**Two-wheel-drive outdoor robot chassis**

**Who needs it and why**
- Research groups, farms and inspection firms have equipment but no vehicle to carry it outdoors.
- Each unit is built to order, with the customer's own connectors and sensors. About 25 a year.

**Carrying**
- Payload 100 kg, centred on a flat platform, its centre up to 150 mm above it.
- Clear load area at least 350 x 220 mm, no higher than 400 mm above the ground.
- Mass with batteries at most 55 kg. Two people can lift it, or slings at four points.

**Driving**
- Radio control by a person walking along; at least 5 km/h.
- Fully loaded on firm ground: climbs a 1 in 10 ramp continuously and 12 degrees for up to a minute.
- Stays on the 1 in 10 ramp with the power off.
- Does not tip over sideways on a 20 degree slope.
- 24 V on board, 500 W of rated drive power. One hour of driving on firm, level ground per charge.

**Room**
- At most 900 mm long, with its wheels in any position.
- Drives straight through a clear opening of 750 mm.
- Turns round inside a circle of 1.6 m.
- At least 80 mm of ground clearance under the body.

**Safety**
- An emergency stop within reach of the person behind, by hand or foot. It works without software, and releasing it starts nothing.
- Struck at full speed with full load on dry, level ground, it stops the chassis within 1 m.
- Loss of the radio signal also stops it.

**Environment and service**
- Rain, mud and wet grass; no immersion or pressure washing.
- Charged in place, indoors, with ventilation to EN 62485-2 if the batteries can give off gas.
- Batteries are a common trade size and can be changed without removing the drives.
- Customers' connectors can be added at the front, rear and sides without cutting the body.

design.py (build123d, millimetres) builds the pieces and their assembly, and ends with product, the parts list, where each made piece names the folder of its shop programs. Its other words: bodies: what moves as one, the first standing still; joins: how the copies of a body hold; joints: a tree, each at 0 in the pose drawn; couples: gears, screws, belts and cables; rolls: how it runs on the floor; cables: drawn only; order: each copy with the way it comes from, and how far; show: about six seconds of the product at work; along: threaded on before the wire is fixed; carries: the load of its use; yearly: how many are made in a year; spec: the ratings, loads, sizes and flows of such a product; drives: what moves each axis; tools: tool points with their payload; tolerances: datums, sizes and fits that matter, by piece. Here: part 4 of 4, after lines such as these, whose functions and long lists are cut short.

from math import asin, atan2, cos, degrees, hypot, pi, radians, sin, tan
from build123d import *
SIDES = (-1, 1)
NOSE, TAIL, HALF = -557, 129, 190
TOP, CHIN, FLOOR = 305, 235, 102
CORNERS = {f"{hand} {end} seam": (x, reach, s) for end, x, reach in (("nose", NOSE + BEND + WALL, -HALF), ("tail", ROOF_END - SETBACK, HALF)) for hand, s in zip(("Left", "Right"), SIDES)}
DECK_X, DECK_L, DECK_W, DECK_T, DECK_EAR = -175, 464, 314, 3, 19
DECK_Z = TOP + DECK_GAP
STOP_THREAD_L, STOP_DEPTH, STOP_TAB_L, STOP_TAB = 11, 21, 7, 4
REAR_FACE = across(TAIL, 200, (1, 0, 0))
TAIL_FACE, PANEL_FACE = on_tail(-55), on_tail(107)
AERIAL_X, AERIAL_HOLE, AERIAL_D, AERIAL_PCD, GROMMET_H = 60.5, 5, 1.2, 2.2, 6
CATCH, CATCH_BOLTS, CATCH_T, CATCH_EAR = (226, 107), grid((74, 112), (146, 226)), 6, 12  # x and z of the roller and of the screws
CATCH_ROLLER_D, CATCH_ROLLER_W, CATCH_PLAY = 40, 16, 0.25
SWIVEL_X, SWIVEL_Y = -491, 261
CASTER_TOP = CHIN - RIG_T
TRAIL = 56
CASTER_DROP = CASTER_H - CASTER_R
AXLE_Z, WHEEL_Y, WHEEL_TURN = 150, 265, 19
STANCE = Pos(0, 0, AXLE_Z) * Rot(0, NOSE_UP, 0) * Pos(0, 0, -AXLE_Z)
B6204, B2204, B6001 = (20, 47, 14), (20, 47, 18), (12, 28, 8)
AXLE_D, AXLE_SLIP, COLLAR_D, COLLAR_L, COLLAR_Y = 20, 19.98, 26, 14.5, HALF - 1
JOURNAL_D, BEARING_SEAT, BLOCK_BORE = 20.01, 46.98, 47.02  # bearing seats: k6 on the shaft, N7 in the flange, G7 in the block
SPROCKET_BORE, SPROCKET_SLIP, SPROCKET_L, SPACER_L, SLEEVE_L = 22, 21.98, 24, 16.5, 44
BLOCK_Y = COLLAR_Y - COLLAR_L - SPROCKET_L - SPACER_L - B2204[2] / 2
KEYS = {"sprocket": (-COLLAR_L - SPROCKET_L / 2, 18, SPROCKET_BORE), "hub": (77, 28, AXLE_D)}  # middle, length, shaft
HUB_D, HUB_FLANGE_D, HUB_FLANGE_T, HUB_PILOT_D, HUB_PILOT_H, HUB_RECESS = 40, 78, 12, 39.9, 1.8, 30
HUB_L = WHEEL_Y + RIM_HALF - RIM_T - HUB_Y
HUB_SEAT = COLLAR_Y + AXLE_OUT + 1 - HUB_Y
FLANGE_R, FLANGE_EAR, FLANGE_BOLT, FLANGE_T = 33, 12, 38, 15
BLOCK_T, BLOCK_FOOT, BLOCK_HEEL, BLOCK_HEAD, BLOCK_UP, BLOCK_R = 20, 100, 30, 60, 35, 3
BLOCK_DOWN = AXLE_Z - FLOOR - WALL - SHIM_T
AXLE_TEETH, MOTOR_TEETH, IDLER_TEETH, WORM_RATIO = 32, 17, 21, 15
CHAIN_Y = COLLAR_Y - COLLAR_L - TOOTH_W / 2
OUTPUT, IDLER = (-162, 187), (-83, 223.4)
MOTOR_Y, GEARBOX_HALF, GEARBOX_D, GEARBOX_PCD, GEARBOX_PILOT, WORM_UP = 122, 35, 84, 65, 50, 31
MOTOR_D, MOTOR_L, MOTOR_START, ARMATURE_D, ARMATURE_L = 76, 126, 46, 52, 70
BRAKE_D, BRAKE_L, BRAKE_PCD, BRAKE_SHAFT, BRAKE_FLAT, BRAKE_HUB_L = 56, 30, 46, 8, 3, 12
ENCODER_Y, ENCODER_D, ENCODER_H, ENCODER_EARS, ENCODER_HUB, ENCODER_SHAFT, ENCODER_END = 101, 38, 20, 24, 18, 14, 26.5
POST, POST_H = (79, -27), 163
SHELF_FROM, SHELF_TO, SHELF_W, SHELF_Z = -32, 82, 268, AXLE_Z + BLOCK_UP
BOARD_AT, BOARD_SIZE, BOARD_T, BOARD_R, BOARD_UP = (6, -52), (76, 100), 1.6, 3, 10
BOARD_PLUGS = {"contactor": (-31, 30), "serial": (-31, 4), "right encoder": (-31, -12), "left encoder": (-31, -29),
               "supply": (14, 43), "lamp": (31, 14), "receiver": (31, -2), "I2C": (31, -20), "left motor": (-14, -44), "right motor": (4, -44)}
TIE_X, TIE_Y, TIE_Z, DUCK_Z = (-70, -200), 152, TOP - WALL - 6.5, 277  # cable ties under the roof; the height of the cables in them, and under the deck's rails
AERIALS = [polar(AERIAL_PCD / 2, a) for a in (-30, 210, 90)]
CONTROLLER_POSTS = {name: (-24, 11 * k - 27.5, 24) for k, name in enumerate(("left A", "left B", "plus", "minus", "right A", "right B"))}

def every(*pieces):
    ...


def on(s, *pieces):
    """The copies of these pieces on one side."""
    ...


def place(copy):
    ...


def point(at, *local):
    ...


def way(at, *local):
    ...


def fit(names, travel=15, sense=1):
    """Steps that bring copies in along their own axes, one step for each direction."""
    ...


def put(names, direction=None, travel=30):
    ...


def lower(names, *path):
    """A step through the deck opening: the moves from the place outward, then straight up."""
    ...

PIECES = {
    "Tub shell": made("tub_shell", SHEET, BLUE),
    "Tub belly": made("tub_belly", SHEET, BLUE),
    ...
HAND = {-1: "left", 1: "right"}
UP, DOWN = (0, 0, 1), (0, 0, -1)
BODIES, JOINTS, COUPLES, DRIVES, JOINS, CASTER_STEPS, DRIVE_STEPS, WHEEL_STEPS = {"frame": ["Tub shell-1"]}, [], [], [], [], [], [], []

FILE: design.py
for s, hand in HAND.items():
    def one(piece):
        return on(s, piece)[0]

    def hinge(name, at, axis, parent="frame"):
        return {"name": f"{hand} {name}", "type": "hinge", "on": parent, "moves": f"{hand} {name}", "at": point(STANCE, *at), "axis": way(STANCE, *axis)}

    out, inward = (0, s, 0), (0, -s, 0)
    BODIES |= {
        f"{hand} wheel": on(s, "Half axle", "Sprocket key", "Hub key", "Axle sprocket", "Axle set screw, thread lock", "Axle spacer", "Outer bearing inner", "Block bearing inner", "Circlip",
                            "Seal sleeve", "Wheel hub", "End washer", "End screw, thread lock", "Drive tyre", "Inner tube", "Rim bowl", "Rim disc", "Rim nut", "Tube cap",
                            "Wheel screw, thread lock", "Encoder disc", "Encoder set screw, thread lock"),
        f"{hand} gearbox output": on(s, "Worm wheel", "Motor key", "Motor sprocket", "Motor set screw, thread lock"),
        f"{hand} rotor": on(s, "Motor rotor", "Brake disc"),
        f"{hand} idler": on(s, "Idler sprocket"),
        f"{hand} swivel": on(s, "Caster fork", "Caster axle", "Caster axle nut", "Caster spacer", "Caster tube", "Caster bearing inner"),
        f"{hand} caster wheel": on(s, "Caster rim", "Caster tyre", "Caster valve", "Valve cap", "Caster bearing outer"),
        f"{hand} catch roller": on(s, "Catch roller"),
    }
    JOINTS += [
        hinge("wheel", [0, s * COLLAR_Y, AXLE_Z], [0, -1, 0]),
        hinge("gearbox output", [OUTPUT[0], s * MOTOR_Y, OUTPUT[1]], [0, -1, 0]),
        hinge("rotor", [OUTPUT[0] - MOTOR_START, s * MOTOR_Y, OUTPUT[1] + WORM_UP], [1, 0, 0]),
        hinge("idler", [IDLER[0], s * CHAIN_Y, IDLER[1]], [0, -1, 0]),
        hinge("swivel", [SWIVEL_X, s * SWIVEL_Y, CASTER_TOP - 15], [0, 0, 1]),
        hinge("caster wheel", [SWIVEL_X - TRAIL, s * SWIVEL_Y, CASTER_TOP - CASTER_DROP], [0, -1, 0], f"{hand} swivel"),
        hinge("catch roller", [CATCH[0], s * (HALF - CATCH_PLAY - CATCH_ROLLER_W / 2), CATCH[1]], [0, -1, 0]),
    ]
    COUPLES += [
        {"follows": f"{hand} gearbox output", "drive": f"{hand} wheel", "between": [one("Motor sprocket"), one("Axle sprocket")], "belt": one("Chain"), "ratio": AXLE_TEETH / MOTOR_TEETH},
        {"follows": f"{hand} idler", "drive": f"{hand} wheel", "between": [one("Idler sprocket"), one("Axle sprocket")], "belt": one("Chain"), "crossed": True},
        {"follows": f"{hand} rotor", "drive": f"{hand} gearbox output", "ratio": WORM_RATIO, "between": [one("Motor rotor"), one("Worm wheel")], "unit": True},
    ]
    # 0.8 N m and 3000 rpm through 15:1 and 32:17 at 77 per cent; the peak is at 42 A. The brake holds 28 N m at the wheel, the pair 150 kg on 14 degrees.
    # Empty it climbs 30 degrees at 14 A; with 100 kg, 8 degrees at the rated 13 A and 15 degrees for a minute, under the thermistor's guard.
    # A load's centre lies at most 150 above the deck; the board limits speeding up to 1.5 m/s2 and reversing to 3 km/h, so that the casters stay down.
    DRIVES.append({"joint": f"{hand} wheel", "by": [one("Motor stator"), one("Motor rotor")], "rated": 17.4, "peak": 55, "speed": 637, "brake": True})
    JOINS += [[one(a), one(b), how] for a, b, how in (
        ("Sprocket key", "Half axle", "press"), ("Hub key", "Half axle", "press"), ("Motor key", "Worm wheel", "press"), ("Lip seal", "Seal cover", "press"),
        ("Outer bearing inner", "Half axle", "press"), ("Block bearing inner", "Half axle", "press"), ("Brake disc", "Motor rotor", "press"),
        ("Outer bearing outer", "Bearing flange", "press"), ("Caster seal", "Caster plate", "press"), ("Battery strap", "Battery", "tie"))]
    JOINS += [[one("Chain pocket"), host, "weld"] for host in ("Tub belly-1", "Tub shell-1")]
    JOINS += [[bearing, one("Caster rim"), "press"] for bearing in on(s, "Caster bearing outer")]
    JOINS += [[nut, one("Encoder bracket"), "press"] for nut in on(s, "Bracket nut")]
    CASTER_STEPS += [
        {"group": f"{hand} caster wheel", "steps": [
            put(on(s, "Caster rim", "Caster tyre", "Caster valve", "Valve cap")), *fit(on(s, "Caster bearing inner", "Caster bearing outer")[::2]),
            put(on(s, "Caster tube"), (0, 1, 0), 60), *fit(on(s, "Caster bearing inner", "Caster bearing outer")[1::2]), *fit(on(s, "Caster spacer"))]},
        put(on(s, "Caster plate", "Caster seal", "Caster fork"), DOWN), *fit(on(s, "Caster bolt"), 30), *fit(on(s, "Caster washer"), 20), *fit(on(s, "Caster nut"), 20),
        put([f"@{hand} caster wheel"], DOWN, 160), *fit(on(s, "Caster axle"), 100), *fit(on(s, "Caster axle nut"), 25),
    ]
    DRIVE_STEPS += [
        # The inner bearing is pressed on at the bench, by its inner ring
        {"group": f"{hand} axle", "steps": [
            put(on(s, "Half axle")), put(on(s, "Sprocket key"), way(place(one("Half axle")), 1, 0, 0), 10), put(on(s, "Axle sprocket"), inward, 105),
            *fit(on(s, "Axle set screw, thread lock")), put(on(s, "Axle spacer"), inward, 80),
            put(on(s, "Block bearing inner", "Block bearing outer"), inward, 65), *fit(on(s, "Circlip"), 50)]},
        {"group": f"{hand} flange", "steps": [put(on(s, "Bearing flange")), *fit(on(s, "Outer bearing inner", "Outer bearing outer"), 20)]},
        {"group": f"{hand} seal", "steps": [put(on(s, "Seal cover")), *fit(on(s, "Lip seal"))]},
        lower(on(s, "Wear strip"), (0, 0, 2), (-35, 0, 0), (0, 0, 50), (0, -60 * s, 0)), lower([f"Block shim-{1 if s < 0 else 2}"], (0, 0, 50), (-40, 0, 0)),
        lower([f"@{hand} axle"], (0, 0, 12), (0, -102 * s, 0), (0, 0, 50), (-30, -50 * s, 0)),
        # The outer bearing is drawn on from outside by a stud in the axle's end, through a tube on its inner ring
        put([f"@{hand} flange"], out, 110), put([f"@{hand} seal"], out, 100), *fit(on(s, "Flange bolt, thread lock"), 40),
        lower(on(s, "Bearing block"), (0, -70 * s, 0), (0, 0, 50), (-30, 0, 0)), *fit(on(s, "Block washer")), *fit(on(s, "Block bolt, thread lock"), 25),
        {"group": f"{hand} encoder", "steps": [put(on(s, "Encoder bracket")), *fit(on(s, "Bracket nut"), 6),
                                               *fit(on(s, "Encoder housing", "Encoder tether", "Encoder disc")), *fit(on(s, "Encoder screw"))]},
        lower([f"@{hand} encoder"], (0, -33 * s, 0)), *fit(on(s, "Bracket bolt, thread lock")), *fit(on(s, "Encoder set screw, thread lock"), 20),
        {"group": f"{hand} motor mount", "steps": [put(on(s, f"{hand.title()} motor plate")), *fit(on(s, "Motor standoff")), *fit(on(s, "Standoff screw, thread lock"), 20)]},
        {"group": f"{hand} gearmotor", "steps": [
            put(on(s, "Gearbox case", "Motor stator", "Motor rotor", "Worm wheel")), *fit(on(s, "Brake body", "Brake disc"), 20), *fit(on(s, "Brake screw, thread lock"), 40),
            put([f"@{hand} motor mount"], out, 60), *fit(on(s, "Gearbox screw, thread lock"), 20),
            put(on(s, "Motor key"), way(place(one("Worm wheel")), 1, 0, 0), 8), put(on(s, "Motor sprocket"), out, 40), *fit(on(s, "Motor set screw, thread lock"), 10)]},
        lower([f"@{hand} gearmotor"], (0, -64 * s, 0)), *fit(on(s, "Motor washer")), *fit(on(s, "Motor bolt, thread lock"), 25),
        *fit(on(s, "Output ring"), 30), *fit(on(s, "Round cover"), 20), *fit(on(s, "Ring nut")),
        *fit(on(s, "Cam pin, thread lock")), put(on(s, "Snail cam"), out), *fit(on(s, "Cam washer")), *fit(on(s, "Cam bolt"), 55),
        lower(on(s, "Idler sleeve"), (0, -60 * s, 0)), lower(on(s, "Idler sprocket", "Idler bearing ring"), (0, -50 * s, 0)),
        lower(on(s, "Idler washer"), (0, -40 * s, 0)), lower(on(s, "Idler nut"), (0, -40 * s, 0)),
        {"put": on(s, "Chain"), "in_place": "threaded"},
    ]
    WHEEL_STEPS += [
        *fit(on(s, "Seal sleeve"), 90), put(on(s, "Hub key"), way(place(one("Half axle")), 1, 0, 0), 10), *fit(on(s, "Wheel hub"), 50),
        *fit(on(s, "End washer"), 20), *fit(on(s, "End screw, thread lock"), 35),
        put(on(s, "Drive tyre", "Inner tube", "Rim bowl", "Rim disc", "Rim nut", "Tube cap"), out, 90), *fit(on(s, "Wheel screw, thread lock"), 25),
    ]

SHELL_NUTS = ("Shell nut M4", "Shell nut M5", "Shell nut M6", "Cam pin nut", "Flange nut")
JOINS += [["Tub belly-1", "Tub shell-1", "weld"], ["Battery tray-1", "Tub belly-1", "weld"]]  # TIG, watertight; the tray all round the hatch opening
JOINS += [[rib, host, "weld"] for rib in every("Cross rib") for host in ("Tub belly-1", "Tub shell-1")]
JOINS += [[copy, host, "press"] for host, pieces in (("Tub shell-1", (*SHELL_NUTS, "Deck stud", "Ring stud")),
                                                    ("Tub belly-1", ("Power stud",)), ("Battery tray-1", ("Tray nut",)),
                                                    ("Electronics plate-1", ("Board standoff",))) for copy in every(*pieces)]
JOINS += [[cap, nut, "press"] for cap, nut in zip(every("Nut cap"), every("Caster nut"))]
JOINS += [["Aerial grommet-1", "Tub shell-1", "press"]]
JOINS += [[seam, "Tub shell-1", "weld"] for seam in every(*CORNERS)]
JOINS += [[angle, "Deck-1", "glue"] for angle in every("Deck rail", "Deck crossbar")]  # structural acrylic, on masked faces
JOINS += [[copy, host, "glue"] for piece, host in (("Cable tie", "Tub shell-1"), ("Vent membrane", "Tub belly-1"), ("Wear strip", "Tub belly-1")) for copy in every(piece)]  # self-adhesive
TRAY_PADS, HOOP_PADS = every("Side pad")[:4], every("Side pad")[4:]
JOINS += [[pad, host, "glue"] for pads, host in ((TRAY_PADS, "Battery tray-1"), (HOOP_PADS, "Battery hoop-1")) for pad in pads]
JOINS += [["Radio receiver-1", "Electronics plate-1", "glue"], ["Hoop pad-1", "Battery hoop-1", "glue"], ["Lamp-1", "Connector panel-1", "glue"]]  # foam tape, self-adhesive, sealant

# Every bolt that passes the tub is set in sealant, which is not listed as a join
ORDER = [
    put(["Tub belly-1"]), *fit(every("Power stud"), 25, -1),
    {"group": "tray", "steps": [put(["Battery tray-1"]), *fit(every("Tray nut"), 10)]}, put(["@tray"], UP, 60),
    lower(["Cross rib-1"], (0, 0, 2), (40, 0, 0)), put(["Cross rib-2"], UP, 60),  # the front rib slides under the tray's lip once the tray is welded all round
    {"group": "shell", "steps": [put(["Tub shell-1"]), *fit(every(*SHELL_NUTS), 10), *fit(every("Deck stud", "Ring stud"), 30, -1)]},
    put(["@shell"], UP, 220), *[put(every(name), (0, s, 0), 15) for name, (_, _, s) in CORNERS.items()],
    put(every("Chain pocket"), DOWN),  # the welded tub is powder-coated here, its threads masked
    *[lower(on(s, "Vent membrane"), (10, 0, 10), (30, -50 * s, 0)) for s in SIDES], *[lower(on(s, "Cable tie"), (0, 0, -15), (0, -50 * s, 0)) for s in SIDES],
    *[put(on(s, "Lifting lug"), (0, s, 0)) for s in SIDES], *fit(every("Lug screw, thread lock"), 20),
    *[step for s, hand in HAND.items() for step in (
        {"group": f"{hand} catch", "steps": [put(on(s, "Catch arm")), *fit(on(s, "Catch roller"), 30, -1), *fit(on(s, "Catch bush"), 30, -1), *fit(on(s, "Catch bolt"), 45), *fit(on(s, "Catch nut"), 20)]},
        put([f"@{hand} catch"], (0, s, 0)))], *fit(every("Catch screw, thread lock"), 20),  # the drive wheels cover these screws later
    lower(["Nose doubler-1"], (0, 0, 10), (190, 0, 0)), put(["Outrigger-1"], DOWN), *fit(every("Outrigger washer")), *fit(every("Outrigger bolt"), 35), *fit(every("Outrigger nut"), 20),
    *CASTER_STEPS, *fit(every("Nut cap"), 25),
    *DRIVE_STEPS,
    {"group": "power", "steps": [put(["Power plate-1"]), *fit(every("Motor controller", "Contactor", "Main fuse", "Bypass diode", "Precharge fuse")), *fit(every("Power screw"))]},
    lower(["@power"], (45, 0, 45)), *fit(every("Power plate nut")),
    {"group": "electronics", "steps": [put(["Electronics plate-1"]), *fit(every("Board standoff"), 15, -1), *fit(every("Control board", "Fuse block", "Radio receiver")),
                                       *fit(every("Board screw", "Fuse block screw"))]},
    lower(["@electronics"], (0, 0, 10), (-65, 0, 0)), *fit(every("Electronics plate screw, thread lock")), *fit(every("Aerial grommet"), 10),
    {"group": "panel", "steps": [put(["Connector panel-1"]), *fit(every("Main switch", "Lamp"), 30, -1), *fit(every("Switch nut", "Charging socket"), 35), *fit(every("Socket screw"))]},
    *fit(every("Panel gasket")), put(["@panel"], way(PANEL_FACE.location, 0, 0, 1), 45), *fit(every("Panel screw, thread lock")),
    put(["Battery pad-1"], UP, 220), *[lower([pad], way(place(pad), 0, 0, 15)) for pad in TRAY_PADS],
    *[step for s, hand in HAND.items() for step in ({"group": f"{hand} battery", "steps": [put(on(s, "Battery")), put(on(s, "Battery strap"), (0, s, 0), 55)]},
                                                     put([f"@{hand} battery"], UP, 220))],
    {"group": "hoop", "steps": [put(["Battery hoop-1"]), put(["Hoop pad-1"], DOWN, 150), *fit(HOOP_PADS)]}, put(["@hoop"], UP, 190), *fit(every("Hoop screw, thread lock")),
    *WHEEL_STEPS,
    *fit(every("Nose gasket", "End gasket", "Side gasket", "Tail gasket", "Hatch gasket")), *fit(every("Nose cover", "End cover", "Side cover", "Tail cover", "Floor hatch")),
    {"group": "stop", "steps": [put(["Stop cover-1"]), *fit(every("Emergency stop button", "Stop mushroom"), 35), *fit(every("Stop nut"), 35)]},
    put(["@stop"], way(REAR_FACE.location, 0, 0, 1), 35),  # its two leads are drawn out through the window and pushed onto the tabs first
    *fit(every("Cover screw M4, thread lock", "Cover screw M5, thread lock")), *fit(every("Bumper")), *fit(every("Bumper screw, thread lock")),
    *fit(every("Rain flap")), *fit(every("Flap strip")), *fit(every("Strip screw, thread lock")),
    {"group": "deck", "steps": [put(["Deck-1"]), put(every("Deck rail"), DOWN), put(every("Deck crossbar"), DOWN)]},
    *fit(every("Deck gasket"), 30), *fit(every("Deck spacer"), 30), put(["@deck"], UP), *fit(every("Deck knob"), 25),
]


def tag(copy, u, v, w, rise, normal=(0, 0, 1)):
    """A terminal on a copy, and the corner at which its lead has left it."""
    return [point(place(copy), u, v, w), point(place(copy), *(a + rise * n for a, n in zip((u, v, w), normal)))]

def plug(name, pin, rise):
    u, v = BOARD_PLUGS[name]
    return tag("Control board-1", *((u + pin, v) if abs(v) > abs(u) else (u, v + pin)), BOARD_T, rise)


def lead(d, colour, start, *way_and_end):
    """A cable from one terminal to another, round corners with a radius of 3.5 diameters."""
    corners = [Vector(*p) for p in (*start, *way_and_end[:-1], *way_and_end[-1][::-1])]
    ways = [(b - a).normalized() for a, b in zip(corners, corners[1:])]
    through = [(corners[0], ways[0])]
    for corner, onto, off in zip(corners[1:], ways, ways[1:]):
        back = 3.5 * d * tan(radians(onto.get_angle(off)) / 2)
        through += [(corner - onto * back, onto), (corner + off * back, off)] if back > 0.3 else []
    through.append((corners[-1], ways[-1]))
    return {"d": d, "finish": f"{colour} plastic", "through": [["frame", point(STANCE, *p), way(STANCE, *w)] for p, w in through]}


def battery_post(number, pole, rise=21):
    return tag(f"Battery-{number}", pole * POST[0], POST[1], POST_H, rise)


def controller_post(name, rise):
    return tag("Motor controller-1", *CONTROLLER_POSTS[name], rise)


def motor_post(number, along, rise, v=0):
    return tag(f"Motor stator-{number}", MOTOR_D / 2 + 6, v, MOTOR_L - 24 + along, rise, (1, 0, 0))


def stop_tab(s, rise):
    return tag("Emergency stop button-1", s * STOP_TAB, 0, -STOP_DEPTH - STOP_TAB_L, rise, DOWN)


def tied(y, rear, front):
    """The run of a cable through both ties on one side, from the rear; at each end it ducks under the deck's rail."""
    return (rear, y, DUCK_Z), (TIE_X[0] + 14, y, TIE_Z), (TIE_X[1] - 14, y, TIE_Z), (front, y, DUCK_Z)


def aerial(colour, k, *tip):
    """Hangs in a drip loop between the receiver and the grommet."""
    u, v = AERIALS[k]
    return lead(AERIAL_D, colour, tag("Radio receiver-1", 4 * u, 16 + 2 * v, 13, 28 + 2 * v), (AERIAL_X + 2 * u, 28 - v, SHELF_Z + 44 + 2 * v), (AERIAL_X + 2 * u, 28 - v, SHELF_Z + 14 + v),
                (AERIAL_X + u, v, SHELF_Z + 14 + v), (AERIAL_X + u, v, TOP + GROMMET_H + 5), tip[::-1])


# Rails, and what hangs on them:
#   24 V power, 26 A rated, 84 A for seconds: two 12 V 17 Ah batteries in series - 60 A fuse - contactor - motor controller, in 6 mm2
#     left and right motor, 13 A rated, 42 A peak: controller channels 1 and 2, in 4 mm2
#     braking current, 50 A: back to the batteries through the bypass diode while the contactor is open, in 4 mm2
#   24 V to the fuse block: from the 60 A fuse, in 6 mm2, which that fuse protects
#   24 V control, 0.9 A: 2 A fuse - main switch - emergency stop - control board, in 0.75 mm2; the only feed of coil, brakes and precharge
#     contactor coil, 0.17 A: a MOSFET on the board, in 0.22 mm2, which the JST PH plug takes
#     left and right brake, 0.3 A each: a second MOSFET, two cores of each motor's four-core cable; without current the springs hold the rotors
#     precharge, 0.5 A for half a second: the board's 50 ohm resistors, in 0.22 mm2 to a 2 A fuse of its own on the power plate,
#       and on in 2.5 mm2 to the bypass diode's anode, which hangs on the contactor's load post; the board reads the volts there,
#       closes the contactor only on a charged controller, and keeps the brakes on if it finds the contacts welded at switch-on
#     lamp, 10 mA: the board, through its resistor
#   5 V, 0.25 A: converter on the control board
#     left and right encoder: the board's counter inputs, four cores each
#     left and right motor's thermistor: the board's analogue inputs, the other two cores; the current is cut back from 90 C
#     radio receiver: the board's two pulse inputs, four cores
#     motor controller's command input: the board's serial output, three cores
#   28.8 V charging, 5 A: socket - 7.5 A fuse, in 1.5 mm2; from there through the fuse block's feed and the 60 A fuse to the batteries
# Stop, on the transmitter or by loss of its signal: the motors brake for a second, then brakes and contactor drop. The main switch drops both at once.
# Emergency stop: its contact lies in series with the contactor coil and the brake coils, so a strike drops them whatever the board's chip and MOSFETs do.
#   Twisting it free starts nothing: the board wakes with both gates pulled low, and waits to be armed from the transmitter with the sticks at rest.
CABLES = [
    lead(5.5, "black", battery_post(1, 1), battery_post(2, -1)),
    lead(5.5, "red", battery_post(2, 1), tag("Main fuse-1", 0, 15, 26, 100)),
    lead(5.5, "red", tag("Main fuse-1", 0, -15, 26, 43), tag("Contactor-1", -6, 12, 48, 21)),
    lead(5.5, "red", tag("Contactor-1", -6, -12, 48, 21), point(place("Contactor-1"), 28, 8, 69), controller_post("plus", 45)),
    lead(4.5, "red", tag("Bypass diode-1", 0, -6.5, 12, 66), tag("Contactor-1", -6, -12, 48, 30)),
    lead(4.5, "red", tag("Bypass diode-1", 0, 6.5, 12, 74), tag("Contactor-1", -6, 12, 48, 38)),
    lead(5.5, "black", controller_post("minus", 66), (-276, -65.5, 296), battery_post(1, -1)),
    lead(4.5, "red", controller_post("left A", 18), (-300, -76, 205), (-303, -76, 280), motor_post(1, 5, 18)),
    lead(4.5, "blue", controller_post("left B", 28), (-290, -72, 212), (-296, -68, 280), motor_post(1, -5, 18)),
    lead(4.5, "red", controller_post("right B", 18), (-300, 76, 205), (-303, 76, 280), motor_post(2, 5, 18)),
    lead(4.5, "blue", controller_post("right A", 28), (-290, 72, 212), (-296, 68, 280), motor_post(2, -5, 18)),
    lead(4, "grey", plug("left motor", 0, 50), *tied(-8.8 - TIE_Y, -8, -276), motor_post(1, 0, 15, -10)),
    lead(4, "grey", plug("right motor", 0, 72), *tied(8.8 + TIE_Y, 0, -276), motor_post(2, 0, 15, 10)),
    *[lead(2.2, "black", tag(f"Motor stator-{n}", MOTOR_D / 2 + 3, 0, MOTOR_L - 15, 10), tag(f"Brake body-{n}", BRAKE_D / 2, 0, 11, 13, (1, 0, 0))) for n in (1, 2)],
    lead(5.5, "red", tag("Main fuse-1", 0, -15, 26, 62), (-280, 60, 275), *tied(TIE_Y, -16, -262)[::-1], tag("Fuse block-1", -17, 0, 20, 62)),
    lead(2.2, "red", tag("Fuse block-1", 17, -10, 20, 30), tag("Main switch-1", 8, 0, -26, 25, DOWN)),
    lead(2.2, "red", tag("Main switch-1", -8, 0, -26, 14, DOWN), stop_tab(1, 16)),
    lead(2.2, "red", stop_tab(-1, 14), (88, 68, 244), plug("supply", -2.5, 48)),
    lead(2.2, "black", plug("supply", 2.5, 58), (-20, -90, 258), *tied(9.6 - TIE_Y, -34, -234), (-234, -110, DUCK_Z), battery_post(1, -1, 15)),
    lead(3, "red", tag("Fuse block-1", 17, 10, 20, 24), tag("Charging socket-1", -6, 0, -29, 30, DOWN)),
    lead(3, "black", tag("Charging socket-1", 6, 0, -29, 16, DOWN), (20, 60, 280), (-30, -60, 284), *tied(6.6 - TIE_Y, -30, -240), (-240, -110, DUCK_Z), battery_post(1, -1, 18)),
    *[lead(1.6, colour, tag("Lamp-1", u, 0, -4, 22 + 2 * u, DOWN), (80, 0, 262 + 2 * u), plug("lamp", u, 50 + 2 * u)) for colour, u in (("red", -1.25), ("black", 1.25))],
    *[lead(1.5, colour, plug("contactor", 2 * k, 72 + 3 * k), *tied(-2.2 * k - TIE_Y - 2.8, -17 + 3 * k, -258 - 3 * k), (-262 - 3 * k, -80, 270 - 4 * k), tag(*post))
      for colour, k, post in (("orange", 1, ("Contactor-1", 13, -7, 46, 44)), ("brown", 0, ("Contactor-1", 13, 7, 46, 54)), ("violet", -1, ("Precharge fuse-1", -4, 8, 20, 48)))],
    lead(3.5, "red", tag("Precharge fuse-1", -4, -8, 20, 16), tag("Bypass diode-1", 0, -6.5, 12, 24)),
    lead(3.5, "grey", plug("serial", 0, 58), *tied(2.9 - TIE_Y, -25, -248), (-256, -50, 262), (-262, -45, 200), tag("Motor controller-1", 26, 0, 18, 36)),
    lead(4, "grey", tag("Encoder housing-1", 0, 18, ENCODER_H, 24), (-42, -57, 168), (-42, -57, 226), plug("left encoder", 0, 30)),
    lead(4, "grey", tag("Encoder housing-2", 0, 18, ENCODER_H, 24), (-42, 57, 168), (-42, 57, 236), (-12, -40, 236), plug("right encoder", 0, 40)),
    lead(3, "grey", tag("Radio receiver-1", 0, -16, 16, 20), (50, 40, 224), (50, -54, 230), plug("receiver", 0, 28)),
    aerial("yellow", 0, (81, 3, 332)),
    aerial("yellow", 1, (71, 12, 333)),
    aerial("black", 2, (90, 33, 337), (101, 42, 339)),
]


def fine(at, **limits):
    return {"at": list(at), "size": [-0.012, 0.012], "ra": 0.8, **limits}


TOLERANCES = {
    "Half axle": {"datums": [[0, COLLAR_D / 2 - 1, 0], [0, JOURNAL_D / 2, B6204[2] / 2]],
                  "features": [fine((0, JOURNAL_D / 2, z), size="js6") for z in (B6204[2] / 2, BLOCK_Y - COLLAR_Y)]
                              + [fine((0, d / 2, KEYS[key][0]), size="h6") for key, d in (("hub", AXLE_SLIP), ("sprocket", SPROCKET_SLIP))]},
    "Bearing flange": {"datums": [[0, FLANGE_R - 2, 0], [0, BEARING_SEAT / 2, FLANGE_T / 2]], "features": [fine((0, BEARING_SEAT / 2, FLANGE_T / 2))]},
    "Bearing block": {"datums": [[0, -BLOCK_DOWN, BLOCK_T / 2], [0, BLOCK_UP - 3, 0]], "features": [fine((0, BLOCK_BORE / 2, BLOCK_T / 2), position=0.1)]},
    "Wheel hub": {"datums": [[0, HUB_FLANGE_D / 2 - 2, HUB_L], [0, AXLE_D / 2, HUB_SEAT / 2]], "features": [fine((0, AXLE_D / 2, HUB_SEAT / 2), size="H7")]},
}

product = {
    "name": "Two-wheel-drive outdoor robot chassis",
    "yearly": 25,
    "pieces": PIECES,
    "bodies": BODIES,
    "joins": JOINS,
    "joints": JOINTS,
    "couples": COUPLES,
    "drives": DRIVES,
    "rolls": {"along": [-1, 0, 0], "wheels": [[f"{hand} {joint}", on(s, tyre)[0]] for s, hand in HAND.items() for joint, tyre in (("wheel", "Drive tyre"), ("caster wheel", "Caster tyre"))]},
    "tools": [{"on": "Deck-1", "at": point(STANCE, DECK_X, 0, DECK_Z + DECK_T), "payload_kg": 100}],
    "carries": [{"on": ["Deck-1"], "newtons": 1000}],
    "tolerances": {piece: {"general": "ISO 2768-mK", **drawing} for piece, drawing in TOLERANCES.items()},
    "cables": CABLES,
    "order": ORDER,
    "show": [
        {"move": {"roll": -500}, "seconds": 1.5},
        {"move": {"left swivel": 90, "right swivel": 90, "left wheel": -180, "right wheel": 180}, "seconds": 1.5},
        {"move": {"left swivel": 180, "right swivel": 180}, "seconds": 1},
        {"move": {"roll": 500}, "seconds": 2},
    ],
    "spec": {"grams": 42600, "volts": 24, "watts": 500, "use": "vehicle, outdoor"},
}
